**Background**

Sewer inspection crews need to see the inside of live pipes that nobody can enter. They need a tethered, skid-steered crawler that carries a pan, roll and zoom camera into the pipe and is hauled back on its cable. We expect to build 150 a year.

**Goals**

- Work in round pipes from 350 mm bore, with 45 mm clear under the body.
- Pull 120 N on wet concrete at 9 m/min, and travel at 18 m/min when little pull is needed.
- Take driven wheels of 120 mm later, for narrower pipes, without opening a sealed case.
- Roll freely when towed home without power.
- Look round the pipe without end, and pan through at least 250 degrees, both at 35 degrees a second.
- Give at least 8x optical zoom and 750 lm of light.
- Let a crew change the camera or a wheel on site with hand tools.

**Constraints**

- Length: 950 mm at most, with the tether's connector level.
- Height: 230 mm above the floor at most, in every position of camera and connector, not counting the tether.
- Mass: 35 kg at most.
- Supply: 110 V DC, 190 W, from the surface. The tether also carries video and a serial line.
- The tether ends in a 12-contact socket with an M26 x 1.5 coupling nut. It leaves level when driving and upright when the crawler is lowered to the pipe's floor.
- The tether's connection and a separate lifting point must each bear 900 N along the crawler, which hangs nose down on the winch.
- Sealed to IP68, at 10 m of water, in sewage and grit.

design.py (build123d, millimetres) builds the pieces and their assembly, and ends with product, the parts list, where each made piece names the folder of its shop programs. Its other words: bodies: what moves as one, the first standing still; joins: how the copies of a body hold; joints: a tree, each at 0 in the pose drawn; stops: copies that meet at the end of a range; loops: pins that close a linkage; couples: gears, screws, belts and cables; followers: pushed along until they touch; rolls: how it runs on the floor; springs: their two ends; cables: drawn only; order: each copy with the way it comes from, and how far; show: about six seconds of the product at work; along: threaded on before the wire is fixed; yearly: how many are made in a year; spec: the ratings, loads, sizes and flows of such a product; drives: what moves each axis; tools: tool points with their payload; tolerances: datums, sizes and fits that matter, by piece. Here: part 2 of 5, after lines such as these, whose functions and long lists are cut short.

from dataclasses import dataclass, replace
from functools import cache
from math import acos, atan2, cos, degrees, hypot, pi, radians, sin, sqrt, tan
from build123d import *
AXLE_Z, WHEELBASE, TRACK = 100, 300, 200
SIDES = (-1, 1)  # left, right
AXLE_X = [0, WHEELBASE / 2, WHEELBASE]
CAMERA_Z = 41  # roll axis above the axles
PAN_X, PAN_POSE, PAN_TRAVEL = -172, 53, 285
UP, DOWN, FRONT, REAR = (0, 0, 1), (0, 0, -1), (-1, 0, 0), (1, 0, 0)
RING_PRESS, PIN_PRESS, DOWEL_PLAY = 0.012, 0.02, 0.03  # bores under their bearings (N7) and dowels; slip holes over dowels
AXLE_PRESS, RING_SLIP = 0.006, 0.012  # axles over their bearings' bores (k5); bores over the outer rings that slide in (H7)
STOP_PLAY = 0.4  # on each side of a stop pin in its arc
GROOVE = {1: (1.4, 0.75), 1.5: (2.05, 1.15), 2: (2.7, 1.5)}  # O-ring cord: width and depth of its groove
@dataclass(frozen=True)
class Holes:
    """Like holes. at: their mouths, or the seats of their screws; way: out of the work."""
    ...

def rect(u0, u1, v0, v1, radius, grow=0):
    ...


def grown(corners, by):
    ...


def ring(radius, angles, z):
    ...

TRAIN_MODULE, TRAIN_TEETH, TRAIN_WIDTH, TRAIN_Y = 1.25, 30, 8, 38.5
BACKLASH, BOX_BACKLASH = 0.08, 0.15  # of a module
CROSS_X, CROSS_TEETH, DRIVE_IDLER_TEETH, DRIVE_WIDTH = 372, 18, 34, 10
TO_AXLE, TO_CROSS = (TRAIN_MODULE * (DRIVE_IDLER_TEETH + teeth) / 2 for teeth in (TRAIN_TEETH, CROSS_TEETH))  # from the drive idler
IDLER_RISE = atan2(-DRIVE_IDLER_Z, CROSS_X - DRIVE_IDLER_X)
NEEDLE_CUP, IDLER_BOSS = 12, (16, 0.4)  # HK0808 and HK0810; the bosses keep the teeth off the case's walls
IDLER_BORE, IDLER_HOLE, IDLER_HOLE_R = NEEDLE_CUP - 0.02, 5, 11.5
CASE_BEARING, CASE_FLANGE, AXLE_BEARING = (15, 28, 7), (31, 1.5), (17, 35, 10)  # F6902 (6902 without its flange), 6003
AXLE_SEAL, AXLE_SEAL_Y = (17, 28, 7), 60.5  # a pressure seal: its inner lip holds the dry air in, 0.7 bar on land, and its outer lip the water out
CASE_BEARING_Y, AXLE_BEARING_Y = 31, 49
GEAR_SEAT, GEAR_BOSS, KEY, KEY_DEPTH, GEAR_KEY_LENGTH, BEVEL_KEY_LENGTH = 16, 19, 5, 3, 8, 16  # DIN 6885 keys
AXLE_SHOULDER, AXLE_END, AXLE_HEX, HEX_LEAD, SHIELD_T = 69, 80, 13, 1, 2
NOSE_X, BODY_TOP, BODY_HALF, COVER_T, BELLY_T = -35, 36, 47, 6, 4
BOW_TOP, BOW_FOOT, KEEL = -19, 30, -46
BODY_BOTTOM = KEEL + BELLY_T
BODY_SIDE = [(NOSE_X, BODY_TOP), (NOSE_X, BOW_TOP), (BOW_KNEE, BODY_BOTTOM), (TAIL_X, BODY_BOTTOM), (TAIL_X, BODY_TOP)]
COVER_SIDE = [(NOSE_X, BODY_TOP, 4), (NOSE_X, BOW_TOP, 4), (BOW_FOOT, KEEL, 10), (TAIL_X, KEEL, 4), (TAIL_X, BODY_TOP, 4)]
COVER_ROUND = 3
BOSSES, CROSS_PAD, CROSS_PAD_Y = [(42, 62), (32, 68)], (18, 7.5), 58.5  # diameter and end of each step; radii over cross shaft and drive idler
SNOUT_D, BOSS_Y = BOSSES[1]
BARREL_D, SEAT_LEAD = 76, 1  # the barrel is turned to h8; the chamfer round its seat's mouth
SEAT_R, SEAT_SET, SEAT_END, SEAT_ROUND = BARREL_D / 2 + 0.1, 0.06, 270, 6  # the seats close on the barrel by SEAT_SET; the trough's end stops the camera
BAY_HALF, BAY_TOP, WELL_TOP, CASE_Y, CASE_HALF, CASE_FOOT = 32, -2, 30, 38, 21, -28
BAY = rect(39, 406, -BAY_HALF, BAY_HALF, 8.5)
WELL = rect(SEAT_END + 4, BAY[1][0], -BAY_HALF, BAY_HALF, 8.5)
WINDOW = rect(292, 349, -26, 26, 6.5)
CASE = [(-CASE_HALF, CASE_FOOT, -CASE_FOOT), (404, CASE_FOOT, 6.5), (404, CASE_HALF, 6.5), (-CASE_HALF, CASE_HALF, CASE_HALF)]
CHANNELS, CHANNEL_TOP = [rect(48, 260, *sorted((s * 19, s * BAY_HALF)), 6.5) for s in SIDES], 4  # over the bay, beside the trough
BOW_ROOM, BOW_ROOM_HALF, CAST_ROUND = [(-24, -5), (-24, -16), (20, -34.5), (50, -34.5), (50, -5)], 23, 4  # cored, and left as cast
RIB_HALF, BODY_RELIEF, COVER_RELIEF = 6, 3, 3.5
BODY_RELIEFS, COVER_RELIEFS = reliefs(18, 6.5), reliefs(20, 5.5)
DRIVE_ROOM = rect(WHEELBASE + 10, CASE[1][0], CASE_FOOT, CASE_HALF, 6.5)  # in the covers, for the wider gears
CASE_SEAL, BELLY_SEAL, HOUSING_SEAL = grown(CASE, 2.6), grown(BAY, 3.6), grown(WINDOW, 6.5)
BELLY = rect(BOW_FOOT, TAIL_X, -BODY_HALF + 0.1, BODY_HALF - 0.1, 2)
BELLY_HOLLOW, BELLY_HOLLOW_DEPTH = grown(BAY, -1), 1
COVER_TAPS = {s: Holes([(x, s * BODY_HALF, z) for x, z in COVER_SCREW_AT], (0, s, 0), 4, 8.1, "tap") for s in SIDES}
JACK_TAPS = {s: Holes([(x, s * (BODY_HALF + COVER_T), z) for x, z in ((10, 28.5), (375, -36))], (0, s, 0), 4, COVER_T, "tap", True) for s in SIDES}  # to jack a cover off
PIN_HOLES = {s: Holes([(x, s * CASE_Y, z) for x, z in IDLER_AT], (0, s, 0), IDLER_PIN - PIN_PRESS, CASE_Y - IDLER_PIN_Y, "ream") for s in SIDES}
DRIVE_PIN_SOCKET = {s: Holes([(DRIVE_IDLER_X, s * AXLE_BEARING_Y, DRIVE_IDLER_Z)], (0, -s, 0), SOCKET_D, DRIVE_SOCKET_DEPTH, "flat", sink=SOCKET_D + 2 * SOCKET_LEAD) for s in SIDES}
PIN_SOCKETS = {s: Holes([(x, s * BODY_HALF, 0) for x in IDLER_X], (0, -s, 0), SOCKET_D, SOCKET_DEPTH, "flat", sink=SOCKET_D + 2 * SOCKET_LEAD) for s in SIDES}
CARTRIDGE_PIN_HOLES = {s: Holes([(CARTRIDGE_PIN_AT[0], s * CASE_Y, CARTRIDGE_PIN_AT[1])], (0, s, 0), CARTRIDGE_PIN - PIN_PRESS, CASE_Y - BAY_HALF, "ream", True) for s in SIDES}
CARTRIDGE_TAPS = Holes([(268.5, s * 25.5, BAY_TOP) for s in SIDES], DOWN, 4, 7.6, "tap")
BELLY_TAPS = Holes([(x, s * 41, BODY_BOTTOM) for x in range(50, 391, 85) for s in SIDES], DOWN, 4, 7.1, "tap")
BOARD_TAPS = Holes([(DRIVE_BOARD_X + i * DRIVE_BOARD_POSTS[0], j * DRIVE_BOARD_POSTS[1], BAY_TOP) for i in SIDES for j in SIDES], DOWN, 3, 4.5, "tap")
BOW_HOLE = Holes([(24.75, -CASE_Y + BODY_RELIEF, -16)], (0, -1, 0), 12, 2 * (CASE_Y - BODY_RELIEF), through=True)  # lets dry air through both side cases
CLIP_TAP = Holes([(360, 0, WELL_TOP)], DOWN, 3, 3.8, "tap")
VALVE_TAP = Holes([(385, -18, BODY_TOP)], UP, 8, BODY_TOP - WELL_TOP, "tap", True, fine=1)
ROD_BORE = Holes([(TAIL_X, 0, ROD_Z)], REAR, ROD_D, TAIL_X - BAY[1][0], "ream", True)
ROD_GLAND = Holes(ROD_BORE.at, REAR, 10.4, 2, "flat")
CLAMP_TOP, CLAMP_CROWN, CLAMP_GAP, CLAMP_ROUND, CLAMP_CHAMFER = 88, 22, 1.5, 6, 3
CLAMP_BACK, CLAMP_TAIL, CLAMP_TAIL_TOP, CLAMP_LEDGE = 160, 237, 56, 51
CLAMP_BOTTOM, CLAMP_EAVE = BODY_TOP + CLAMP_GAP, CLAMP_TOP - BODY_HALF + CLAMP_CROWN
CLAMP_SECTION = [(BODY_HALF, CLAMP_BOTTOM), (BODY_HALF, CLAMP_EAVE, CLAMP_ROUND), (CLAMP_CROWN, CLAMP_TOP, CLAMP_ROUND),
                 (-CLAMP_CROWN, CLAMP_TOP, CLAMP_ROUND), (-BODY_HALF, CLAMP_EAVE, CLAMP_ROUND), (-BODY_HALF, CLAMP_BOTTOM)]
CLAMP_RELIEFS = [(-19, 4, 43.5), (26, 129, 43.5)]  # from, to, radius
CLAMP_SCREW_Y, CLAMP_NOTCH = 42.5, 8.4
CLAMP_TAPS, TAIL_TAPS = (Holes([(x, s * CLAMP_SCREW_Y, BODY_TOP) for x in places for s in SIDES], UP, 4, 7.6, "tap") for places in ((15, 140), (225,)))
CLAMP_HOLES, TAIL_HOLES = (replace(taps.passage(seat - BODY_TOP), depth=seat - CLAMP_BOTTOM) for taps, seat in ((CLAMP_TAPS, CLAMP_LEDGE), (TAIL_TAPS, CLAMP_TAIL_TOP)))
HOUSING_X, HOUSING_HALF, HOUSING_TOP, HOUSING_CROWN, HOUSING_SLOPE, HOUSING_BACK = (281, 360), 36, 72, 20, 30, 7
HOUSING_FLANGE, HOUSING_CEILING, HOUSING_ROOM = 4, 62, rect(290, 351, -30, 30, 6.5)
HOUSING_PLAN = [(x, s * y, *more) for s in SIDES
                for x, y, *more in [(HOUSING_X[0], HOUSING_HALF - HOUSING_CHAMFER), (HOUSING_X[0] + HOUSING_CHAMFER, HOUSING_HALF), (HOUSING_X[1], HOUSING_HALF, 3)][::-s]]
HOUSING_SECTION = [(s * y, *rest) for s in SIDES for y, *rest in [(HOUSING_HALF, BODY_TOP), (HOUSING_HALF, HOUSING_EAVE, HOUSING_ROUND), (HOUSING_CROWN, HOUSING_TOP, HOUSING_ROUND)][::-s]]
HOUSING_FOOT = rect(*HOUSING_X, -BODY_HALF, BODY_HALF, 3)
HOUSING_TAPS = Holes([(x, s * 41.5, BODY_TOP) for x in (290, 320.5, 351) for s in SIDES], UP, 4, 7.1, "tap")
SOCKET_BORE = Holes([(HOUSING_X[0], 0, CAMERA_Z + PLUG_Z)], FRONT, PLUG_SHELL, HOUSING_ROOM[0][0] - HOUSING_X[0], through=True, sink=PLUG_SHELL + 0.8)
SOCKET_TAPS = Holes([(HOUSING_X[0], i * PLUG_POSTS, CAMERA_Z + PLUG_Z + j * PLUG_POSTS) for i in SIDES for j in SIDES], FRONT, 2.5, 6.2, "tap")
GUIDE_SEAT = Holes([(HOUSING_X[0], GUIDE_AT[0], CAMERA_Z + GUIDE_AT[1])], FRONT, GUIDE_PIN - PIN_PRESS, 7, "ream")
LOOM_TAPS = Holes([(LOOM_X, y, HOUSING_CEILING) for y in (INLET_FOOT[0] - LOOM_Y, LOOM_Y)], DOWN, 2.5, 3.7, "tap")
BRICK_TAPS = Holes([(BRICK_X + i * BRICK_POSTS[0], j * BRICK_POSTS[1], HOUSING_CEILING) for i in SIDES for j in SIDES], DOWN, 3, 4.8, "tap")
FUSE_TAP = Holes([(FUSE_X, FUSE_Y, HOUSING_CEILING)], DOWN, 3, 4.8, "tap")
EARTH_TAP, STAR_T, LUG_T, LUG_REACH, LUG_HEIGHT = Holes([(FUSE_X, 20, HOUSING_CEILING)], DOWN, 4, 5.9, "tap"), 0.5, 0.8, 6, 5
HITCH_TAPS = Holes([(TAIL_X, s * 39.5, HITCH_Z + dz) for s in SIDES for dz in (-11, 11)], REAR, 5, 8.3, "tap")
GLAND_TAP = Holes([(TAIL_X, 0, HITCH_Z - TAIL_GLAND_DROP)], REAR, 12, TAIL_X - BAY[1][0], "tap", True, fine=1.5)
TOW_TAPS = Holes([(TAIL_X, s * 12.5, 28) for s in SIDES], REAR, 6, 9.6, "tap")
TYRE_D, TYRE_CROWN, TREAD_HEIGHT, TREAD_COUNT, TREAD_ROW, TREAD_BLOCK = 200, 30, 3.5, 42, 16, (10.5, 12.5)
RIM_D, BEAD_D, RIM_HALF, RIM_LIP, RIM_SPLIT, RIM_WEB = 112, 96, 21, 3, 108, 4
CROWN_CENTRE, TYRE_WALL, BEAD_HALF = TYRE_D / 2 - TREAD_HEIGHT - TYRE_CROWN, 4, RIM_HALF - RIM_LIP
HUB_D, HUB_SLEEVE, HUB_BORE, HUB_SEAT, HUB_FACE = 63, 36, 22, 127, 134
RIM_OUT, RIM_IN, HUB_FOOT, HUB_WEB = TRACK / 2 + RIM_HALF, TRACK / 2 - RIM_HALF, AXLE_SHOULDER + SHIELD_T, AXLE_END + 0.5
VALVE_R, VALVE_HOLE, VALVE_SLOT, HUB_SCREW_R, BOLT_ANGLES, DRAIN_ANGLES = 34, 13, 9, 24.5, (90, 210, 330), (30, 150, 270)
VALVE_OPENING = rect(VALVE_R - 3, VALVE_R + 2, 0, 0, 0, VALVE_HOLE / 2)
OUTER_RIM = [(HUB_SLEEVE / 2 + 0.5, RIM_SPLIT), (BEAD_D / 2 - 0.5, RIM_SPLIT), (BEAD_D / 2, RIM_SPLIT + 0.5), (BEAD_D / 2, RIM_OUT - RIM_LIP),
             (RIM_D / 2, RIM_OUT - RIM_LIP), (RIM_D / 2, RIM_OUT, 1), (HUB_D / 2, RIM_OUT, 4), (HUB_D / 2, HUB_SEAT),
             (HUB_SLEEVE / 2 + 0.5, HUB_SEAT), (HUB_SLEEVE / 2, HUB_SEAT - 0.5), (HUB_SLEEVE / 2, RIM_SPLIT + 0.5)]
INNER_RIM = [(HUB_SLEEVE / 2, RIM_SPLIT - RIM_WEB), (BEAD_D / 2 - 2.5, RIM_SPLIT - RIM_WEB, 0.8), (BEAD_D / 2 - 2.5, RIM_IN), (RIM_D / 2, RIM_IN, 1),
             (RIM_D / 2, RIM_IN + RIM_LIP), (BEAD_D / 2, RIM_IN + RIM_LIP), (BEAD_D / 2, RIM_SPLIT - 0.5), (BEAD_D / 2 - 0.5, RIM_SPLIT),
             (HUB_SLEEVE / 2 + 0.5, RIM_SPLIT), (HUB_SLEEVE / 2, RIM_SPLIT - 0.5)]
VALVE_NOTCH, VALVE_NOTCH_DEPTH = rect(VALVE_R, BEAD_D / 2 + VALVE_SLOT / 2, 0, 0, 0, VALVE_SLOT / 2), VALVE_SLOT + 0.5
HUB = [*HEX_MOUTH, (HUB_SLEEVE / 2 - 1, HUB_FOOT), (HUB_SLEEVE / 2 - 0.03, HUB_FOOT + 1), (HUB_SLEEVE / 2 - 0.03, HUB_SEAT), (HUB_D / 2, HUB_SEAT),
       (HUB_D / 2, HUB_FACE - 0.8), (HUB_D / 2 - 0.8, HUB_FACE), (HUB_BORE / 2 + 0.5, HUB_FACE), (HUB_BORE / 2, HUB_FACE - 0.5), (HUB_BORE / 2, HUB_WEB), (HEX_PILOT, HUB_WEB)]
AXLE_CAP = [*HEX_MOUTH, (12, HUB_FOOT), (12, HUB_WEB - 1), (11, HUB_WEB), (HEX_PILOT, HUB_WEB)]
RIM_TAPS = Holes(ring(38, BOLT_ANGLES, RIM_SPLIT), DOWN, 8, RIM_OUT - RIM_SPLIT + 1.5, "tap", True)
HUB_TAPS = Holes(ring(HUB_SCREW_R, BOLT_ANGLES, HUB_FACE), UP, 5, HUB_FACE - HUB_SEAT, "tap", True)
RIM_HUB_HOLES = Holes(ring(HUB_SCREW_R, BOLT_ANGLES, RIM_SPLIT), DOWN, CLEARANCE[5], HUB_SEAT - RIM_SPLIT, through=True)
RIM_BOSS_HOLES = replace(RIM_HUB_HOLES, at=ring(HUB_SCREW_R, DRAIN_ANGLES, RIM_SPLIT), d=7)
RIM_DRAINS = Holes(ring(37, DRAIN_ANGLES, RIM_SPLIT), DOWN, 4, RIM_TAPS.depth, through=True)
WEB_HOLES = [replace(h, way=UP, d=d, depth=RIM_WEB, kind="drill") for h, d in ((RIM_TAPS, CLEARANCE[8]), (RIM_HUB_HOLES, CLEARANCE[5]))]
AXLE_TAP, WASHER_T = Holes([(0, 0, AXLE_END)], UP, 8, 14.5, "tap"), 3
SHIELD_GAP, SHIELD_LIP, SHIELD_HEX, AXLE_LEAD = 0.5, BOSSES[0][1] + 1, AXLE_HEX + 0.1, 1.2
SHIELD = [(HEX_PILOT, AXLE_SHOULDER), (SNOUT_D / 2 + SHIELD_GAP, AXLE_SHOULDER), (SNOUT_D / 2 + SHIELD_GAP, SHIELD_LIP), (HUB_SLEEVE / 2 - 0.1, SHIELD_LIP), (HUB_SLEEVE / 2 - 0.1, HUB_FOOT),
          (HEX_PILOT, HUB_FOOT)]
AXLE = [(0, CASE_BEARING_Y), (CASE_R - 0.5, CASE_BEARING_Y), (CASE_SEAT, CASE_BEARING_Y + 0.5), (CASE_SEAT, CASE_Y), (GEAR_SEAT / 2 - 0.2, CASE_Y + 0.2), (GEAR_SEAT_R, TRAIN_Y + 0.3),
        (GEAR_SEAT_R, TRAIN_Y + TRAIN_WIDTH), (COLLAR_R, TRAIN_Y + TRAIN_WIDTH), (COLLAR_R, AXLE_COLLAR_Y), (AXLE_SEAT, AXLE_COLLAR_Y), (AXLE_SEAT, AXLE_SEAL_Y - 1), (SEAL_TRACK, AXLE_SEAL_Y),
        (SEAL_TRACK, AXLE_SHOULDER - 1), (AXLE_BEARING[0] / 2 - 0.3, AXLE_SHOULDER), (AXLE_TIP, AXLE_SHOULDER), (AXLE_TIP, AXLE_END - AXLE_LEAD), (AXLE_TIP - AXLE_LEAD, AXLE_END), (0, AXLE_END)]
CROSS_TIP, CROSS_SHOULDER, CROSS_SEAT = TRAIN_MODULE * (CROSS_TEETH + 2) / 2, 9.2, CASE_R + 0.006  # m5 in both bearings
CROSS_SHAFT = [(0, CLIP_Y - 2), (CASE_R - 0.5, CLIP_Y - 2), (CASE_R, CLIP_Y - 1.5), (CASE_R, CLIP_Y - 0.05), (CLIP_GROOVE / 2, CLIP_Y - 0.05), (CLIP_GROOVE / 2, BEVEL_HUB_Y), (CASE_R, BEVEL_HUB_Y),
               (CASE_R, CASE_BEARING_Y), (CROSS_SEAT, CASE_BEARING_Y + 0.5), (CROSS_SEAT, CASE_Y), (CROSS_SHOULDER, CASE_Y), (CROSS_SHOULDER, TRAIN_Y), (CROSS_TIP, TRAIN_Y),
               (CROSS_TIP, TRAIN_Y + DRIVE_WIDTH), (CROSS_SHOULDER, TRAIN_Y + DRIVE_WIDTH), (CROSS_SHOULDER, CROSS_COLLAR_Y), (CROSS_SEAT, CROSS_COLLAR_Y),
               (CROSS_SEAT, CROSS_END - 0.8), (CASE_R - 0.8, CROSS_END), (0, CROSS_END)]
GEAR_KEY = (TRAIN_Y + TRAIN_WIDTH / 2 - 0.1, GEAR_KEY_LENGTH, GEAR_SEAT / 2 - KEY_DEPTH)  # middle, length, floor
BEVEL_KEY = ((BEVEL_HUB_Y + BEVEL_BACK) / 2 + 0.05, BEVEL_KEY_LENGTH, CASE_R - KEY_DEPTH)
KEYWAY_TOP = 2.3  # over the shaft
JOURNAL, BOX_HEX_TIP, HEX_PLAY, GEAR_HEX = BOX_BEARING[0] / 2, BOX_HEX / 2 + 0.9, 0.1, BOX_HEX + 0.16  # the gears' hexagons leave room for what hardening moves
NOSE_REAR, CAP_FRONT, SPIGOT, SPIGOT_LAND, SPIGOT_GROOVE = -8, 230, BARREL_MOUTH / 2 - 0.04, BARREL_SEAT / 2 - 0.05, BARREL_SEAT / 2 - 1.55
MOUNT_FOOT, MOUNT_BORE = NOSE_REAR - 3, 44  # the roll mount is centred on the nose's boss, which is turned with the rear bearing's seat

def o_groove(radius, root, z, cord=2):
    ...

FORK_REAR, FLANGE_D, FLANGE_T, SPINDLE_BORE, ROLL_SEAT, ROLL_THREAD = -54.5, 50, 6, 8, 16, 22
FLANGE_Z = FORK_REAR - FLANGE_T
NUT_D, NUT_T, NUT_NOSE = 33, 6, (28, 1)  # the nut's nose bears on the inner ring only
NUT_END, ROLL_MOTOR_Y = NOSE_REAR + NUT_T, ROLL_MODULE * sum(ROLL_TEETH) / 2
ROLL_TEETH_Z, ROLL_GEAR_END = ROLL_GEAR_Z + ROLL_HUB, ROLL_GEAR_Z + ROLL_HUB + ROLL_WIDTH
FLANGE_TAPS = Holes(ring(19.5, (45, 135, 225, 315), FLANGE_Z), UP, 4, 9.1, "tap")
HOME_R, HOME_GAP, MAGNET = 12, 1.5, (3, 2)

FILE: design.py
SPINDLE_NUT = [(ROLL_THREAD / 2, NOSE_REAR), (NUT_NOSE[0] / 2, NOSE_REAR), (NUT_NOSE[0] / 2, NOSE_REAR + NUT_NOSE[1]), (NUT_D / 2, NOSE_REAR + NUT_NOSE[1]),
               (NUT_D / 2, NUT_END - 0.5), (NUT_D / 2 - 0.5, NUT_END), (ROLL_THREAD / 2, NUT_END)]
SPANNER_HOLES = Holes(ring((NUT_D + ROLL_THREAD) / 4, (0, 180), NUT_END), UP, 2.5, 3.5)
NUT_TAP = Holes([(0, NUT_D / 2, NOSE_REAR + (NUT_T + NUT_NOSE[1]) / 2)], (0, 1, 0), 3, (NUT_D - ROLL_THREAD) / 2 + 0.5, "tap", True)
PINION_HUB, PINION_BORE, PINION_FLAT = (11.5, 6.5), 6, 2.5  # the hub points away from the motor
PINION_TAP = Holes([(0, PINION_HUB[0] / 2, ROLL_TEETH_Z - 3.5)], (0, 1, 0), 3, 3.5, "tap", True)
MOUNT_WEB, MOUNT_HOLE, MOUNT_SLOT, CHASSIS_T, CHASSIS_R, SHELF_Y, SHELF_HALF = 3, 30, 22, 3, 34.5, -26, 22
WEB_Z, CHASSIS_Z = ROLL_GEAR_END + 0.5, ROLL_GEAR_END + 0.5 + MOUNT_WEB
ROLL_MOUNT = [(MOUNT_BORE / 2 + 0.3, MOUNT_FOOT), (CHASSIS_R, MOUNT_FOOT), (CHASSIS_R, CHASSIS_Z - 0.5), (CHASSIS_R - 0.5, CHASSIS_Z), (MOUNT_HOLE / 2, CHASSIS_Z),
              (MOUNT_HOLE / 2, WEB_Z), (MOUNT_BORE / 2, WEB_Z), (MOUNT_BORE / 2, MOUNT_FOOT + 0.3)]
PINION_ROOM = rect(-MOUNT_SLOT / 2, MOUNT_SLOT / 2, 0, CHASSIS_R + 10, 6)
CHASSIS_TAPS = Holes([(i * 25, j * 11, MOUNT_FOOT) for i in SIDES for j in SIDES], UP, 3, 7, "tap")
MOUNT_HOLES = CHASSIS_TAPS.passage(CHASSIS_Z - MOUNT_FOOT)
ROLL_MOTOR, ROLL_MOTOR_PILOT, SLIP_ROTOR = (22, 62), 10, 10
ROLL_MOTOR_TAPS = Holes(ring(8.5, (90, 210, 330), 0), UP, 2, 5, "tap")
ROLL_PILOT_HOLE = Holes([(0, ROLL_MOTOR_Y, WEB_Z)], DOWN, ROLL_MOTOR_PILOT, MOUNT_WEB, "ream", True)  # it sets the gears' centre distance
ROLL_MOTOR_HOLES = replace(ROLL_MOTOR_TAPS, at=[(x, ROLL_MOTOR_Y + y, CHASSIS_Z) for x, y, _ in ROLL_MOTOR_TAPS.at], way=DOWN).passage(MOUNT_WEB, True)
SLIP_RING_TAPS = Holes([(s * 10, 0, CHASSIS_Z + CHASSIS_T) for s in SIDES], UP, 2, CHASSIS_T, "tap", True)
SENSOR_TAP = Holes([(0, -HOME_R, CHASSIS_Z + CHASSIS_T)], UP, 5, CHASSIS_T, "tap", True, fine=0.5)
SENSOR_REACH = CHASSIS_Z + CHASSIS_T - ROLL_GEAR_END - HOME_GAP
# The camera board lies at the back of the barrel, and its supply socket faces the mouth: the end cap's lead is plugged in there with the barrel on
CAMERA_BOARD_Z, CAMERA_BOARD_SIZE, CAMERA_BOARD_POSTS, BOARD_LIFT = 176, (96, 50), (36, 16), 6
CAMERA_PLUGS, PLUG_HEIGHT, SIDE_PLUG = {"supply": (41, 0), "slip ring": (-43.5, 0), "roll motor": (-20, 21), "home": (-20, -21)}, 7, (9.2, 3)  # a side-entry socket's reach and axis
SHELF_END = CAMERA_BOARD_Z + CAMERA_BOARD_POSTS[0] + 7
SMALL_PLUG = 4.3  # height of those on the fork and head boards
SHELF_HOLES = Holes([(j * CAMERA_BOARD_POSTS[1], SHELF_Y + CHASSIS_T, CAMERA_BOARD_Z + i * CAMERA_BOARD_POSTS[0]) for i in SIDES for j in SIDES], (0, 1, 0), 4.2, CHASSIS_T, "ream", True)

# ------------------------------------------------------------------ Fork and guards; origin on the roll axis, above the front axle
FORK_R, FORK_ROUND, FORK_HALF, FORK_TOP, FORK_GAP, FORK_ROOT, FORK_TIP = 53, 19, 38, 46, 35.5, -107, -203
ARM_HALF, ROOT_ROUND, ROOT_CHAMFER = 26.5, 6.5, 4
FORK_PROFILE = [(0, FORK_TIP), (FORK_R, FORK_TIP), (FORK_R, FORK_REAR, FORK_ROUND), (FLANGE_D / 2 + 0.5, FORK_REAR), (FLANGE_D / 2, FORK_REAR - 0.5), (FLANGE_D / 2, FLANGE_Z), (0, FLANGE_Z)]
FORK_PLAN = [(FORK_TIP, -ARM_HALF), (FORK_ROOT, -FORK_HALF), (FORK_REAR, -FORK_HALF), (FORK_REAR, FORK_HALF), (FORK_ROOT, FORK_HALF), (FORK_TIP, ARM_HALF)]
FORK_SLOT = rect(FORK_TIP - 20, FORK_ROOT, -FORK_GAP, FORK_GAP, ROOT_ROUND)
PAN_BEARING, PAN_BEARING_Z = (12, 21, 5), 39  # 6801
X_RING, X_RING_GROOVE = 1.78, (15.1, 2, FORK_GAP + 0.65)  # it seals both ways; its groove's diameter, width and start
PAN_MOTOR, PAN_MOTOR_X, PAN_MOTOR_BORE, PAN_MOTOR_PILOT, PAN_SHAFT = (22, 66), PAN_X + 83.9, 25, 10, (6, 2.5)  # 228 mm belt; the shaft and its flat
BELT_FLOOR, PULLEY_Z, PULLEY_TEETH, BELT_PITCH, BELT_WIDTH = PAN_BEARING_Z + PAN_BEARING[2], 44.6, (16, 24), 3, 6
PULLEY_T, BELT_POCKET_R, BELT_POCKET_END = BELT_WIDTH + 1.2, 13, PAN_X + 91
BELT_POCKET = rect(PAN_X, BELT_POCKET_END, 0, 0, 0, BELT_POCKET_R)
GUARD_SEAL = grown(BELT_POCKET, 1.9)
PAN_MOTOR_TAPS = ROLL_MOTOR_TAPS
# The pan motor hangs on a plate that slides in a recess, so far each way. A blade in front of the plate levers the belt tight, and two screws between the belt's runs lock it
PAN_PLATE_T, PAN_PLATE_SPAN, PAN_PLATE_HALF, BELT_TAKE_UP, PAN_WASHER = 3, (-23.5, 18), BELT_POCKET_R - 0.2, 1.5, (3.2, 7, 0.5)
PAN_MOTOR_FACE, PAN_PLATE_SCREW_AT = BELT_FLOOR - PAN_PLATE_T, [(-16.5, s * 3.75) for s in SIDES]
PAN_PLATE = [(x, s * PAN_PLATE_HALF, corner) for s in SIDES for x, corner in [(PAN_PLATE_SPAN[0], 4), (PAN_PLATE_SPAN[1], PAN_PLATE_HALF)][::-s]]
PAN_RECESS = [(x, s * BELT_POCKET_R, corner) for s in SIDES for x, corner in [(PAN_MOTOR_X + PAN_PLATE_SPAN[0] - 2 * BELT_TAKE_UP, 4.2), (BELT_POCKET_END + BELT_POCKET_R, BELT_POCKET_R)][::-s]]
PAN_PLATE_TAPS = Holes([(PAN_MOTOR_X + x, y, PAN_MOTOR_FACE) for x, y in PAN_PLATE_SCREW_AT], UP, 3, 7.6, "tap")
PAN_PLATE_HOLES = Holes([(0, 0, PAN_PLATE_T)], UP, PAN_MOTOR_PILOT, PAN_PLATE_T, "ream", True), PAN_MOTOR_TAPS.passage(PAN_PLATE_T, True)
MOTOR_BORE = Holes([(PAN_MOTOR_X, 0, -BELT_FLOOR)], DOWN, PAN_MOTOR_BORE, BELT_FLOOR + PAN_MOTOR_FACE, "flat", True)
LOOM_WAY = Holes([(PAN_MOTOR_X + 15, 0, -BELT_FLOOR)], DOWN, 9, BELT_FLOOR - 3, "flat")  # beside the motor
WIRE_WAY, FLANGE_SEAL_D = Holes([(FLANGE_Z, 0, 0)], REAR, 16, FLANGE_Z - PAN_MOTOR_X - 9), 24
FORK_TAPS = replace(FLANGE_TAPS, at=[(z, x, y) for x, y, z in FLANGE_TAPS.at], way=REAR)
# The fork board lies under the lower guard. It takes the plugs of loom, pan motor and ribbon, and carries the pan home switch
FORK_BOARD_X, FORK_BOARD_SIZE, FORK_BOARD_FLOOR, FORK_BOARD_HOLES, PAN_HOME_R, PAN_MAGNET = PAN_X + 43, (52, 20), 41.5, [(-4, s * 6.2) for s in SIDES], 30, (6, 3)
FORK_PLUGS = {"ribbon": (-21.5, 0), "loom": (13.5, 4.5), "pan motor": (16, -4.5)}
FORK_BOARD_ROOM = rect(FORK_BOARD_X - FORK_BOARD_SIZE[0] / 2, FORK_BOARD_X + FORK_BOARD_SIZE[0] / 2, -FORK_BOARD_SIZE[1] / 2, FORK_BOARD_SIZE[1] / 2, 3, 0.5)
FORK_BOARD_TAPS = Holes([(FORK_BOARD_X + x, y, -FORK_BOARD_FLOOR) for x, y in FORK_BOARD_HOLES], DOWN, 2, 4, "tap")
GUARD_SCREW_AT = [(-197 + 53 * k, s * 19) for k in range(3) for s in SIDES]
GUARD_TAPS = {s: Holes([(x, y, s * FORK_TOP) for x, y in GUARD_SCREW_AT], (0, 0, s), 4, 6.6, "tap") for s in SIDES}
PAN_STOP, PAN_STOP_R, PAN_STOP_LENGTH = 3, 18, 14
PAN_STOP_HOLE = Holes([(PAN_X - PAN_STOP_R, 0, -FORK_TOP)], DOWN, PAN_STOP - PIN_PRESS, FORK_TOP - FORK_GAP, "ream", True)
FORK_VALVE_TAP = Holes([(PAN_MOTOR_X, FORK_HALF, -14)], (0, 1, 0), 8, 8, "tap", fine=1)
FORK_VALVE_WAY = Holes(FORK_VALVE_TAP.at, FORK_VALVE_TAP.way, 4, FORK_HALF - 8)
GUARD_R, GUARD_TIP, GUARD_BROW, GUARD_CHEEK, GUARD_LIP, GUARD_END = 56, -233, -211, -219, 36, (-69, -58)
GUARD_ROOF, GUARD_SEAT, GUARD_EAVE, GUARD_BEVEL, GUARD_LIP_ROUND = 52.3, 50.6, 47.8, 30, 1.5  # above the eave a bevel of so many degrees runs along each side
GUARD_BAND = [(GUARD_CHEEK - 5, GUARD_LIP + 0.7), (GUARD_BROW + 1.5, GUARD_EAVE, 28), (0, GUARD_EAVE), (0, GUARD_R), (GUARD_CHEEK - 5, GUARD_R)]
GUARD_PROFILE = [(0, GUARD_TIP - 4), (GUARD_LIP - 0.5, GUARD_TIP - 4), (GUARD_R, GUARD_BROW, 32), (GUARD_R, FORK_REAR + 3, FORK_ROUND + 3), (0, FORK_REAR + 3)]
GUARD_HOLLOW = grown(BELT_POCKET, 0.1)
GUARD_HOLES = GUARD_TAPS[1].passage(GUARD_SEAT - FORK_TOP, True, recess=(9, 4.5))

# ------------------------------------------------------------------ Camera head; z is the line of sight, y the pan axis
HEAD_R, HEAD_HALF, HEAD_FRONT, HEAD_JOINT, HEAD_BACK, HEAD_CHAMFER = 52, 33.5, 33, -17, -45, 1
RIB_GAP, RIB_DEPTH, HEAD_RIBS, BACK_RIBS = 2.5, 3.5, range(-10, 16, 5), (-27, -22)
HEAD_ROOM, HEAD_STEP, BACK_ROOM, BACK_FLOOR = rect(-33.5, 33.5, -23.5, 23.5, 6.5), 16, rect(-24, 24, -23.5, 23.5, 6.5), -40
LENS_WELL, LENS_WELL_TOP, LENS_HOLE, WINDOW_SEAL_D, HEAD_SEAL = 32, 30, 23, 28, grown(HEAD_ROOM, 2.3)
WINDOW_GROOVE = [(WINDOW_SEAL_D / 2 + i * GROOVE[1.5][0] / 2, HEAD_FRONT - j * GROOVE[1.5][1]) for i, j in ((-1, 0), (1, 0), (1, 1), (-1, 1))]


def ribs(starts):
    return [p for z in starts for p in ((HEAD_R, z), (HEAD_R - RIB_DEPTH, z), (HEAD_R - RIB_DEPTH, z + RIB_GAP), (HEAD_R, z + RIB_GAP))]


HEAD_PROFILE = [(0, HEAD_JOINT), (HEAD_R, HEAD_JOINT), *ribs(HEAD_RIBS), (HEAD_R, HEAD_FRONT), (0, HEAD_FRONT)]
BACK_PROFILE = [(0, HEAD_BACK), (HEAD_R, HEAD_BACK, 16), *ribs(BACK_RIBS), (HEAD_R, HEAD_JOINT), (0, HEAD_JOINT)]
LENS_PLATE, LENS_PLATE_T, LENS_CHAMFER, LENS_CONE, GLASS = rect(-22, 22, -32.5, 32.5, 1.5), 8, 1, (25, 33), (32, 3)
LENS_FACE = HEAD_FRONT + LENS_PLATE_T
LENS_OPENING = Holes([(0, 0, LENS_FACE)], UP, LENS_CONE[0], LENS_PLATE_T, "flat", True, sink=LENS_CONE[1])
GLASS_SEAT = Holes([(0, 0, HEAD_FRONT)], DOWN, GLASS[0] + 0.2, GLASS[1], "flat")
LENS_TAPS = Holes([(i * 9.6, j * 27.4, HEAD_FRONT) for i in SIDES for j in SIDES], UP, 2.5, 6.8, "tap")
LAMP_X, LAMP_Y, LAMP_D = 37, 12.8, 18.5
LAMP_POCKET, LAMP_FLOOR, LAMP_COVER, LAMP_SCREW, LAMP_LEAD = 18, 20, (23.5, 2), 6.2, 6.4  # screw and wires lie so far outside and inside a lamp's middle
LAMP_AT = [(i * LAMP_X, j * LAMP_Y) for i in SIDES for j in SIDES]
LAMP_POCKETS = Holes([(*p, HEAD_FRONT) for p in LAMP_AT], UP, LAMP_POCKET, HEAD_FRONT - LAMP_FLOOR, "flat")
# Each glass lies on an O-ring of its own, which the bezel squeezes by 17 to 30 per cent over the glass's tolerance
COVER_SEATS = Holes(LAMP_POCKETS.at, UP, LAMP_COVER[0] + 0.2, LAMP_COVER[1] + 0.1, "flat")
LAMP_SEAL_D, LAMP_SEAL_Z = COVER_SEATS.d - GROOVE[1.5][0], HEAD_FRONT - LAMP_COVER[1]
BEZEL_INNER, BEZEL_HALF, BEZEL_T, BEZEL_SEAT, BEZEL_SCREW_AT = 23.5, 31.5, 3.8, 1.3, [(34.5, -28), (45.5, 0), (34.5, 28)]
BEZEL_TAPS = Holes([(s * x, s * y, HEAD_FRONT) for s in SIDES for x, y in BEZEL_SCREW_AT], UP, 2.5, 5.4, "tap")
BEZEL_HOLES = replace(BEZEL_TAPS, at=BEZEL_TAPS.at[3:]).passage(BEZEL_SEAT, recess=(5, BEZEL_T - BEZEL_SEAT))
LAMP_TAPS = Holes([(i * (LAMP_X + LAMP_SCREW), j * LAMP_Y, LAMP_FLOOR) for i in SIDES for j in SIDES], UP, 2, 4.2, "tap")
LAMP_WAYS = Holes([(i * (LAMP_X - LAMP_LEAD), j * LAMP_Y, LAMP_FLOOR) for i in SIDES for j in SIDES], UP, 5, LAMP_FLOOR - HEAD_STEP, through=True)  # each lamp's plug passes
HEAD_BOARD_X, HEAD_BOARD_SIZE, HEAD_BOARD_HOLES = 25.2, (11, 44), [(0, s * 18.5) for s in SIDES]  # beside the zoom block
HEAD_PLUGS = {"ribbon": (0, 9.6), "zoom": (0, -12.6), "lamps": [(i * 2.65, y) for i in SIDES for y in (-6.7, -0.6)]}
HEAD_BOARD_TAPS = Holes([(HEAD_BOARD_X + x, y, HEAD_STEP) for x, y in HEAD_BOARD_HOLES], DOWN, 2, 5.1, "tap")
PAN_MAGNET_HOLE = Holes([(0, -HEAD_HALF, -PAN_HOME_R)], (0, -1, 0), PAN_MAGNET[0] + 0.1, PAN_MAGNET[1] + 0.5, "flat")  # potted; over the home switch when the head looks ahead
ZOOM_TAPS, ZOOM_SIZE, ZOOM_FLANGE = Holes([(s * 24.5, 0, HEAD_STEP) for s in SIDES], DOWN, 3, 6.8, "tap"), (38, 52), 2
BACK_TAPS, BACK_SEAT = Holes([(i * 40.5, j * 12, HEAD_JOINT) for i in SIDES for j in SIDES], DOWN, 3, 6.8, "tap"), 6
BACK_HOLES = BACK_TAPS.passage(BACK_SEAT, recess=(6, 22))
# Both trunnions are piloted in one bore that is reamed right through the head, and each is held by a set screw on a flat
TRUNNION_PILOT, TRUNNION_TIP, TRUNNION_RING_Y, LOCK_Y, LOCK_SEAT, LOCK_FLAT = 11, 24, 31.5, 27.3, 13, (5, 4.9)  # the flat's width and height
TRUNNION_BORES = {s: Holes([(0, s * HEAD_HALF, 0)], (0, s, 0), TRUNNION_PILOT, HEAD_HALF, "ream", True, sink=TRUNNION_PILOT + 1.2) for s in SIDES}
LOCK_TAPS = Holes([(0, s * LOCK_Y, LOCK_SEAT) for s in SIDES], UP, 4, LOCK_SEAT - 4, "tap", True, recess=(4.5, HEAD_FRONT - LOCK_SEAT))
LOCK_GLANDS = Holes([(0, s * LOCK_Y, HEAD_FRONT) for s in SIDES], UP, 7.5, GROOVE[1.5][1], "flat")  # O-rings under the lens plate shut the set screws' holes
STOP_DEPTH = 2.5
TRUNNION_BORE, PULLEY_SEAT, PULLEY_FLAT, COLLAR_D, WAVE_T = 6.9, 10, 4, 14.6, 0.6  # a wave washer under the lower collar takes up the fork's tolerance
PILOT_R, TRUNNION_ROOT, TRUNNION_END = TRUNNION_PILOT / 2 - 0.015, TRUNNION_PILOT / 2 - GROOVE[1][1], PULLEY_Z + PULLEY_T
TRUNNION_STEM = [(PILOT_R - 0.4, TRUNNION_TIP), (PILOT_R, TRUNNION_TIP + 0.5), *o_groove(PILOT_R, TRUNNION_ROOT, TRUNNION_RING_Y, 1), (PILOT_R, HEAD_HALF + 0.3)]
DRIVE_SEAT, WIRE_SEAT, SEAT_START = PAN_BEARING[0] / 2 + 0.005, PAN_BEARING[0] / 2, HEAD_HALF + 1.8  # m5 in the bearing that locates the head, j5 in the one that floats
DRIVE_TRUNNION = [(0, TRUNNION_TIP), *TRUNNION_STEM, (DRIVE_SEAT, SEAT_START), (DRIVE_SEAT, BELT_FLOOR), (COLLAR_D / 2, BELT_FLOOR), (COLLAR_D / 2, PULLEY_Z), (PULLEY_SEAT / 2, PULLEY_Z),
                  (PULLEY_SEAT / 2, TRUNNION_END - 0.4), (PULLEY_SEAT / 2 - 0.4, TRUNNION_END), (0, TRUNNION_END)]
# The head's ribbon cable leaves the wire trunnion by a slit, and lies round its drum like a clock spring
DRUM_D, DRUM_Z, DRUM_SLIT, RIBBON_R, RIBBON_TURNS = 10, BELT_FLOOR + WAVE_T + 1.2, 2, (5.6, 11.6), 3
WIRE_TRUNNION = [(TRUNNION_BORE / 2, TRUNNION_TIP), *TRUNNION_STEM, (WIRE_SEAT, SEAT_START), (WIRE_SEAT, BELT_FLOOR + WAVE_T), (COLLAR_D / 2, BELT_FLOOR + WAVE_T), (COLLAR_D / 2, DRUM_Z),
                 (DRUM_D / 2, DRUM_Z), (DRUM_D / 2, TRUNNION_END), (TRUNNION_BORE / 2, TRUNNION_END)]
SLEEVE = (6, 7, 18)  # a silicone sleeve keeps the ribbon off the trunnion's edges


# ------------------------------------------------------------------ Sketches and features
def outline(corners, plane=Plane.XY):
    """A face through corners (u, v), or (u, v, radius) where the corner is rounded."""
    if sum(a[0] * b[1] - b[0] * a[1] for a, b in zip(corners, [*corners[1:], corners[0]])) < 0:
        corners = corners[::-1]
    turns = []
    for before, here, after in zip([corners[-1], *corners], corners, [*corners[1:], corners[0]]):
        corner = Vector(*here[:2])
        if len(here) == 2:
            turns.append([corner])
            continue
        a, b = ((Vector(*p[:2]) - corner).normalized() for p in (before, after))
        half = radians(a.get_angle(b)) / 2
        turns.append([corner + a * (here[2] / tan(half)), corner + (a + b).normalized() * (here[2] / sin(half) - here[2]), corner + b * (here[2] / tan(half))])
    edges = []
    for turn, following in zip(turns, [*turns[1:], turns[0]]):
        if len(turn) == 3:
            edges.append(Edge.make_three_point_arc(*turn))
        if (following[0] - turn[-1]).length > 1e-6:
            edges.append(Edge.make_line(turn[-1], following[0]))
    return plane * Face(Wire(edges))


def half_section(profile):
    """A turned piece's profile (radius, z), for a revolve about Z."""
    return outline(profile, Plane.XZ)


def half_section_x(profile, height=0):
    """The same for a revolve about a line along X."""
    return outline([(p[1], p[0], *p[2:]) for p in profile], Plane.XY.offset(height))


def groove_band(path, cord, plane):
    return outline(grown(path, GROOVE[cord][0] / 2), plane) - outline(grown(path, -GROOVE[cord][0] / 2), plane)


def side_plane(y):
    """A plane with u along x and v up; its normal is -y."""
    return Plane.XZ.offset(-y)


def seats(holes):
    return [Location(Plane(p, z_dir=holes.way)) for p in holes.at]


def drill(*patterns):
    """Takes holes out of the part that is being built."""
    tools = []
    for h in patterns:
        r, (core, deep) = h.d / 2, h.core
        if h.recess:
            profile = [(0, h.recess[1]), (h.recess[0] / 2, h.recess[1]), (h.recess[0] / 2, 0)]
            profile += [(max(h.sink / 2, r), 0)]
        else:
            profile = [(0, h.above), (h.sink / 2 + h.above if h.sink else r, h.above)]
        profile += [(r, r - h.sink / 2)] * bool(h.sink) + [(r, -h.depth)]
        if deep > h.depth:
            profile += [(core / 2, -h.depth), (core / 2, -deep)]
        pointed = not h.through and h.kind in ("drill", "tap")
        tool = Solid.revolve(half_section([*profile, (0, -deep - pointed * core / 2 * tan(radians(20)))]), 360, Axis.Z)
        tools += [place * tool for place in seats(h)]
    add(tools, mode=Mode.SUBTRACT)


def involute(module, teeth, backlash=BACKLASH):
    """Radius and half angle of a tooth: at its foot, where its curve starts, on the pitch circle and at its tip."""
    pitch = module * teeth / 2
    base = pitch * cos(radians(20))

    def half_angle(r):
        pressure = acos(min(base / r, 1))
        return (pi - backlash) / (2 * teeth) + tan(radians(20)) - radians(20) - tan(pressure) + pressure

    return [(r, half_angle(r)) for r in (pitch - module, max(base, pitch - module), pitch, pitch + module)]


def polar(radius, angle):
    return Vector(radius * cos(angle), radius * sin(angle))


def gear_face(module, teeth, z, backlash=BACKLASH):
    """Involute teeth, the first on +X."""
    foot, start, pitch, tip = involute(module, teeth, backlash)
    undercut = start[0] - foot[0] > 0.2 * module
    low, step, edges = foot if undercut else start, 2 * pi / teeth, []
    for k in range(teeth):
        at = lambda p, side, turn=k: polar(p[0], turn * step + side * p[1])
        edges += [Edge.make_three_point_arc(at(start, s), at(pitch, s), at(tip, s)) for s in SIDES]
        edges += [Edge.make_line(at(foot, s), at(start, s)) for s in SIDES if undercut]
        edges += [Edge.make_line(at(tip, -1), at(tip, 1)), Edge.make_three_point_arc(at(low, 1), polar(pitch[0] - 1.25 * module, (k + 0.5) * step), at(low, -1, k + 1))]
    return Pos(0, 0, z) * Face(Wire(edges))


def hexagon(across, z):
    return outline([p[:2] for p in ring(across / sqrt(3), range(0, 360, 60), 0)], Plane.XY.offset(z))


def disc(d, z=0, at=(0, 0)):
    return Face(Wire.make_circle(d / 2, Plane((*at, z))))


def wrap(large, small, span):
    """What a belt encloses: a large round at the origin, and a small one on +X."""
    angle = acos((large - small) / span)
    a, b = polar(large, angle), polar(small, angle) + Vector(span, 0)
    c, d = Vector(b.X, -b.Y), Vector(a.X, -a.Y)
    return Face(Wire([Edge.make_line(a, b), Edge.make_three_point_arc(b, (span + small, 0), c), Edge.make_line(c, d), Edge.make_three_point_arc(d, (-large, 0), a)]))


def d_shape(d, flat, z):
    """A round with a flat on +Y."""
    return disc(d, z) - outline([(-d, flat), (d, flat), (d, d), (-d, d)], Plane.XY.offset(z))


def stop_arc(plane, pin, radius, start, travel):
    """A slot whose sides stay clear of a pin, and whose ends stop it."""
    short = degrees((STOP_PLAY - 0.02) / radius)
    with BuildSketch(plane) as slot:
        with BuildLine():
            arc = CenterArc((0, 0), radius, start + short, travel - 2 * short)
        SlotArc(arc, pin + 2 * STOP_PLAY)
    return slot.sketch


def key_outline(key, width=KEY):
    """A round-ended key on the +X side of its shaft."""
    middle, length, floor = key
    return outline(rect(-width / 2, width / 2, middle - length / 2, middle + length / 2, width / 2), Plane.YZ.offset(floor))


def keyway(bore, z, width=KEY, top=KEYWAY_TOP):
    return outline([(0, -width / 2), (bore / 2 + top, -width / 2), (bore / 2 + top, width / 2), (0, width / 2)], Plane.XY.offset(z))


def gear_blank(module, teeth, bore, z, width, hub=None):
    """Profile of a gear before hobbing. hub: its diameter and length, behind the teeth if negative."""
    tip, end = module * (teeth + 2) / 2, z + width
    if not hub:
        return [(bore / 2, z), (tip, z), (tip, end), (bore / 2, end)]
    r, length = hub[0] / 2, hub[1]
    if length > 0:
        return [(bore / 2, z), (tip, z), (tip, end), (r, end), (r, end + length), (bore / 2, end + length)]
    return [(bore / 2, z + length), (r, z + length), (r, z), (tip, z), (tip, end), (bore / 2, end)]


# ------------------------------------------------------------------ Body and covers
def bow_room():
    with BuildPart() as room:
        extrude(outline(BOW_ROOM, Plane.XZ), BOW_ROOM_HALF, both=True)
        fillet(room.edges(), CAST_ROUND)
    return room.part

def make_body():
    axis = CAMERA_Z + SEAT_SET
    with BuildPart() as body:
        extrude(outline(BODY_SIDE, Plane.XZ), BODY_HALF, both=True)
        trough = half_section_x([(0, NOSE_X - 1), (SEAT_R + SEAT_LEAD + 1, NOSE_X - 1), (SEAT_R, NOSE_X + SEAT_LEAD), (SEAT_R, SEAT_END, SEAT_ROUND), (0, SEAT_END)], axis)
        revolve(trough, Axis((0, 0, axis), REAR), mode=Mode.SUBTRACT)
        floor = Plane.XY.offset(BODY_BOTTOM)
        extrude(outline(BAY, floor), BAY_TOP - BODY_BOTTOM, mode=Mode.SUBTRACT)
        add(bow_room(), mode=Mode.SUBTRACT)
        extrude([outline(channel, Plane.XY.offset(BAY_TOP)) for channel in CHANNELS], CHANNEL_TOP - BAY_TOP, dir=UP, mode=Mode.SUBTRACT)
        extrude(outline(WELL, floor), WELL_TOP - BODY_BOTTOM, mode=Mode.SUBTRACT)
        extrude(outline(WINDOW, Plane.XY.offset(WELL_TOP)), BODY_TOP - WELL_TOP, mode=Mode.SUBTRACT)
        extrude(groove_band(BELLY_SEAL, 2, floor), GROOVE[2][1], dir=UP, mode=Mode.SUBTRACT)
        extrude(groove_band(HOUSING_SEAL, 2, Plane.XY.offset(BODY_TOP)), GROOVE[2][1], dir=DOWN, mode=Mode.SUBTRACT)
        for s in SIDES:
            face, inward = side_plane(s * BODY_HALF), (0, -s, 0)
            extrude(outline(CASE, face), BODY_HALF - CASE_Y, dir=inward, mode=Mode.SUBTRACT)
            extrude([outline(relief, side_plane(s * CASE_Y)) for relief in BODY_RELIEFS], BODY_RELIEF, dir=inward, mode=Mode.SUBTRACT)
            extrude(groove_band(CASE_SEAL, 2, face), GROOVE[2][1], dir=inward, mode=Mode.SUBTRACT)
            drill(*bearing_seats(s), PIN_HOLES[s], CARTRIDGE_PIN_HOLES[s], COVER_TAPS[s])
        drill(BELLY_TAPS, BOARD_TAPS, CARTRIDGE_TAPS, CLIP_TAP, CLAMP_TAPS, TAIL_TAPS, HOUSING_TAPS, VALVE_TAP, HITCH_TAPS, GLAND_TAP, TOW_TAPS, ROD_BORE, BOW_HOLE)
        drill(ROD_GLAND)
    return body.part


def bearing_seats(s):
    """The recesses for the inner bearings' flanges; the seats that the axles' bearings slide into, and the one that the cross shaft's is pressed into."""
    recess = Holes([(x, s * CASE_Y, 0) for x in (*AXLE_X, CROSS_X)], (0, s, 0), CASE_FLANGE[0] + 0.2, CASE_FLANGE[1], "flat")
    *axles, cross = recess.lifted(-recess.depth)
    seat = Holes(axles, recess.way, CASE_BEARING[1] + RING_SLIP, CASE_BEARING[2] + 0.5 - recess.depth, "flat", sink=CASE_BEARING[1] + 0.6)
    return recess, seat, replace(seat, at=[cross], d=CASE_BEARING[1] - RING_PRESS)


def cover_bores(s):
    """The axle bearings' seats and the seals' bores; the cross shaft bearing's seat and the relief behind it."""
    seat = Holes([(x, s * BODY_HALF, 0) for x in AXLE_X], (0, -s, 0), AXLE_BEARING[1] + RING_SLIP, AXLE_BEARING_Y + AXLE_BEARING[2] - BODY_HALF, "flat", sink=AXLE_BEARING[1] + 1)
    seals = Holes([(x, s * BOSS_Y, 0) for x in AXLE_X], (0, s, 0), AXLE_SEAL[1], BOSS_Y - BODY_HALF - seat.depth, "flat", True, sink=AXLE_SEAL[1] + 0.8)
    cross = Holes([(CROSS_X, s * AXLE_BEARING_Y, 0)], seat.way, CASE_BEARING[1] + RING_SLIP, CASE_BEARING[2], "flat", sink=CASE_BEARING[1] + 0.8)
    return seat, seals, cross, Holes(cross.lifted(-cross.depth), seat.way, 24, 0.5, "flat")


def cover_bosses(d, y=0):
    return [side_plane(y) * disc(d, at=(x, 0)) for x in AXLE_X]


def cross_pad(y=0):
    return side_plane(y) * Pos(CROSS_X, 0) * Rot(0, 0, 180 + degrees(IDLER_RISE)) * wrap(*CROSS_PAD, TO_CROSS)


def side_cover(s):
    out, inner, outer = (0, s, 0), side_plane(s * BODY_HALF), BODY_HALF + COVER_T
    with BuildPart() as cover:
        extrude(outline(COVER_SIDE, inner), COVER_T, dir=out)
        fillet(cover.faces().sort_by(Axis((0, 0, 0), out))[-1].edges(), COVER_ROUND)
        extrude(cross_pad(s * outer), CROSS_PAD_Y - outer, dir=out)
        for d, end in BOSSES:
            extrude(cover_bosses(d, s * outer), end - outer, dir=out)
            chamfer(cover.edges().group_by(Axis((0, 0, 0), out))[-1], 1)
        extrude([outline(relief, inner) for relief in COVER_RELIEFS], COVER_RELIEF, dir=out, mode=Mode.SUBTRACT)
        extrude(outline(DRIVE_ROOM, inner), AXLE_BEARING_Y - BODY_HALF, dir=out, mode=Mode.SUBTRACT)
        drill(*cover_bores(s), DRIVE_PIN_SOCKET[s], PIN_SOCKETS[s], JACK_TAPS[s], COVER_TAPS[s].passage(COVER_T, True))
    return cover.part


def make_left_cover():
    return side_cover(-1)


def make_right_cover():
    return side_cover(1)


def make_belly_plate():
    with BuildPart() as plate:
        extrude(outline(BELLY, Plane.XY.offset(KEEL)), BELLY_T)
        extrude(outline(BELLY_HOLLOW, Plane.XY.offset(BODY_BOTTOM)), -BELLY_HOLLOW_DEPTH, mode=Mode.SUBTRACT)
        drill(BELLY_TAPS.passage(BELLY_T, True))
    return plate.part


def clamp_notches():
    return [rect(x - CLAMP_NOTCH / 2, x + CLAMP_NOTCH / 2, *sorted((y * (1 - CLAMP_NOTCH / 2 / abs(y)), y * 1.4)), CLAMP_NOTCH / 2) for x, y, _ in CLAMP_TAPS.at]


def clamp_vault(start, end, radius):
    """A half-round hollow with rounded ends; below the axis its walls run straight on."""
    axis = CAMERA_Z - SEAT_SET
    with BuildPart() as vault:
        revolve(half_section_x([(0, start), (radius, start, SEAT_ROUND), (radius, end, SEAT_ROUND), (0, end)], axis), Axis((0, 0, axis), REAR), 180)
        extrude(outline(rect(start, end, -radius, radius, SEAT_ROUND), Plane.XY.offset(axis)), 20, dir=DOWN)
    return vault.part


def make_camera_clamp():
    drop = CLAMP_TOP - CLAMP_TAIL_TOP
    with BuildPart() as clamp:
        extrude(outline(CLAMP_SECTION, Plane.YZ.offset(NOSE_X)), CLAMP_TAIL - NOSE_X)
        chamfer([e for e in clamp.faces().sort_by(Axis.X)[0].edges() if e.center().Z > CLAMP_BOTTOM + 1], CLAMP_CHAMFER)
        back = [(CLAMP_BACK - 1, CLAMP_TOP + 1), (CLAMP_BACK + drop, CLAMP_TAIL_TOP), (CLAMP_TAIL, CLAMP_TAIL_TOP), (CLAMP_TAIL, CLAMP_TOP + 1)]
        extrude(outline(back, Plane.XZ), BODY_HALF + 1, both=True, mode=Mode.SUBTRACT)
        chamfer(clamp.faces().sort_by(Axis.X)[-1].edges().filter_by(Axis.Z), CLAMP_CHAMFER)
        for hollow in ((NOSE_X - 20, CLAMP_TAIL + 20, SEAT_R), *CLAMP_RELIEFS):
            add(clamp_vault(*hollow), mode=Mode.SUBTRACT)
        mouth = [e for e in clamp.faces().sort_by(Axis.X)[0].edges() if hypot(e.center().Y, e.center().Z - CAMERA_Z) < SEAT_R + 0.5]
        chamfer(mouth, SEAT_LEAD)
        extrude([outline(notch, Plane.XY.offset(CLAMP_LEDGE)) for notch in clamp_notches()], CLAMP_TOP - CLAMP_LEDGE, mode=Mode.SUBTRACT)
        drill(CLAMP_HOLES, TAIL_HOLES)
    return clamp.part


def make_rear_housing():
    back = [(HOUSING_X[1] - HOUSING_BACK, HOUSING_TOP), (HOUSING_X[1], HOUSING_TOP - HOUSING_BACK), (HOUSING_X[1], HOUSING_TOP)]
    deck = Plane.XY.offset(BODY_TOP)
    with BuildPart() as housing:
        extrude(outline(HOUSING_SECTION, Plane.YZ.offset(HOUSING_X[0])), HOUSING_X[1] - HOUSING_X[0])
        extrude(outline(HOUSING_PLAN, deck), HOUSING_TOP - BODY_TOP, mode=Mode.INTERSECT)
        extrude(outline(back, Plane.XZ), BODY_HALF, both=True, mode=Mode.SUBTRACT)
        extrude(outline(HOUSING_FOOT, deck), HOUSING_FLANGE)
        extrude(outline(HOUSING_ROOM, deck), HOUSING_CEILING - BODY_TOP, mode=Mode.SUBTRACT)
        drill(HOUSING_TAPS.passage(HOUSING_FLANGE, True), SOCKET_BORE, SOCKET_TAPS, GUIDE_SEAT, LOOM_TAPS, BRICK_TAPS, FUSE_TAP, EARTH_TAP)
    return housing.part


# ------------------------------------------------------------------ Axles and side trains
def make_axle():
    with BuildPart() as axle:
        revolve(half_section(AXLE), Axis.Z)
        extrude(disc(20, AXLE_SHOULDER) - hexagon(AXLE_HEX - HEX_PLAY, AXLE_SHOULDER), AXLE_END - AXLE_SHOULDER, dir=UP, mode=Mode.SUBTRACT)
        extrude(key_outline(GEAR_KEY), KEY, mode=Mode.SUBTRACT)
        drill(AXLE_TAP)
    return axle.part


def make_cross_shaft():
    """It carries the bevel wheel; the pinion of the last reduction is cut on it."""
    with BuildPart() as shaft:
        revolve(half_section(CROSS_SHAFT), Axis.Z)
        extrude(disc(3 * CROSS_TIP, TRAIN_Y) - gear_face(TRAIN_MODULE, CROSS_TEETH, TRAIN_Y), DRIVE_WIDTH, dir=UP, mode=Mode.SUBTRACT)
        extrude(key_outline(BEVEL_KEY), KEY, mode=Mode.SUBTRACT)
    return shaft.part


def make_axle_gear():
    foot = CASE_Y - TRAIN_Y
    with BuildPart() as gear:
        extrude(gear_face(TRAIN_MODULE, TRAIN_TEETH, 0), TRAIN_WIDTH, dir=UP)
        extrude(disc(GEAR_BOSS, foot), -foot)
        Hole(GEAR_SEAT / 2)
        extrude(keyway(GEAR_SEAT, foot), TRAIN_WIDTH - foot, mode=Mode.SUBTRACT)
    return gear.part


def idler_holes(width):
    return Holes(ring(IDLER_HOLE_R, range(0, 360, 60), width), UP, IDLER_HOLE, width, through=True)


def idler_gear(teeth, width):
    d, high = IDLER_BOSS
    with BuildPart() as gear:
        extrude(gear_face(TRAIN_MODULE, teeth, 0), width, dir=UP)
        extrude(disc(d, -high), width + 2 * high)
        Hole(IDLER_BORE / 2)
        drill(idler_holes(width))
    return gear.part


def make_idler():
    return idler_gear(TRAIN_TEETH, TRAIN_WIDTH)


def make_drive_idler():
    return idler_gear(DRIVE_IDLER_TEETH, DRIVE_WIDTH)


def make_grit_shield():
    with BuildPart() as shield:
        revolve(half_section(SHIELD), Axis.Z)
        extrude(hexagon(SHIELD_HEX, AXLE_SHOULDER), SHIELD_T, mode=Mode.SUBTRACT)
    return shield.part


def make_axle_cap():
    with BuildPart() as cap:
        revolve(half_section(AXLE_CAP), Axis.Z)
        extrude(hexagon(AXLE_HEX + 0.02, HUB_FOOT), HUB_WEB - HUB_FOOT, mode=Mode.SUBTRACT)
    return cap.part


# ------------------------------------------------------------------ Wheels
def make_outer_rim():
    with BuildPart() as rim:
        revolve(half_section(OUTER_RIM), Axis.Z)
        extrude(outline(VALVE_OPENING, Plane.XY.offset(RIM_SPLIT)), HUB_SEAT - RIM_SPLIT, mode=Mode.SUBTRACT)
        drill(RIM_TAPS, RIM_HUB_HOLES, RIM_BOSS_HOLES, RIM_DRAINS)
    return rim.part


def make_inner_rim():
    with BuildPart() as rim:
        revolve(half_section(INNER_RIM), Axis.Z)
        extrude(outline(VALVE_NOTCH, Plane.XY.offset(RIM_SPLIT)), -VALVE_NOTCH_DEPTH, mode=Mode.SUBTRACT)
        drill(*WEB_HOLES)
    return rim.part


def make_hub():
    with BuildPart() as hub:
        revolve(half_section(HUB), Axis.Z)
        extrude(hexagon(AXLE_HEX + 0.02, HUB_FOOT), HUB_WEB - HUB_FOOT, mode=Mode.SUBTRACT)
        extrude(disc(VALVE_HOLE, HUB_SEAT, (VALVE_R, 0)), HUB_FACE - HUB_SEAT, mode=Mode.SUBTRACT)
        drill(HUB_TAPS)
    return hub.part


def carcass(inset):
    """Section of the tyre's casing, or of what lies so far inside it: one band under each row of blocks."""
    crown = [polar((TYRE_CROWN - inset) / cos(radians(TREAD_ROW / 2)), radians((row + 0.5) * TREAD_ROW)) + Vector(CROWN_CENTRE, 0) for row in range(-4, 4)]
    foot = BEAD_D / 2 + max(inset - TYRE_WALL, 0)
    side = [(crown[-1].X, crown[-1].Y), (71, 25.8 - inset), (RIM_D / 2 + 0.3, BEAD_HALF - inset), (foot, BEAD_HALF - inset)]
    with BuildSketch(Plane.XZ) as section:
        with BuildLine():
            Polyline(crown)
            for s in SIDES:
                ThreePointArc(*[(r, s * z) for r, z in side[:3]])
                Line(*[(r, s * z) for r, z in side[2:]])
            Line(side[3], (foot, -side[3][1]))
        make_face()
    return section.sketch


def make_tyre():
    """200 x 50, with seven staggered rows of diamond blocks."""
    blocks = []
    for row in range(-3, 4):
        lean = radians(row * TREAD_ROW)
        normal = Vector(cos(lean), 0, sin(lean))
        long, wide = (size / 2 for size in TREAD_BLOCK)
        corners = [(long, 0), (0, wide), (-long, 0), (0, -wide)]
        if abs(row) == 3:
            corners = [(u, v * row / 3) for u, v in ((4.6, -0.5), (4, 2), (-4, 2), (-4.6, -0.5), (0, -wide))]
        top = outline(corners, Plane(Vector(CROWN_CENTRE, 0, 0) + normal * (TYRE_CROWN + TREAD_HEIGHT - 0.6 * (abs(row) == 3)), (0, 1, 0), normal))
        block = Solid.extrude(top, -normal * (TREAD_HEIGHT + 1.6))
        blocks += [block.rotate(Axis.Z, (k + row % 2 / 2 + 0.02) * 360 / TREAD_COUNT) for k in range(TREAD_COUNT)]
    with BuildPart() as tyre:
        revolve(carcass(0) - carcass(TYRE_WALL), Axis.Z)
        add(blocks, clean=False)
    return tyre.part


def make_tube():
    """Inner tube with its bent Schrader valve and cap."""
    stem_z, cap_z = RIM_SPLIT - TRACK / 2 - VALVE_SLOT / 2, HUB_FACE - 2 - TRACK / 2
    with BuildPart() as tube:
        revolve(carcass(TYRE_WALL + 0.05), Axis.Z)
        extrude(Face(Wire.make_circle(3.5, Plane((VALVE_R, 0, stem_z), z_dir=REAR))), BEAD_D / 2 + 1 - VALVE_R)
        valve = [(0, stem_z - 4), (4, stem_z - 4), (4, 18), (5, 18), (5, cap_z, 1.5), (0, cap_z)]
        revolve(Pos(VALVE_R, 0, 0) * half_section(valve), Axis((VALVE_R, 0, 0), UP))
        revolve(carcass(TYRE_WALL + 1.25), Axis.Z, mode=Mode.SUBTRACT)
    return tube.part


# ------------------------------------------------------------------ Gearbox
def cross_plane(x):
    """A plane with u along y and v up; its normal points to the rear."""
    return Plane.YZ.offset(x)
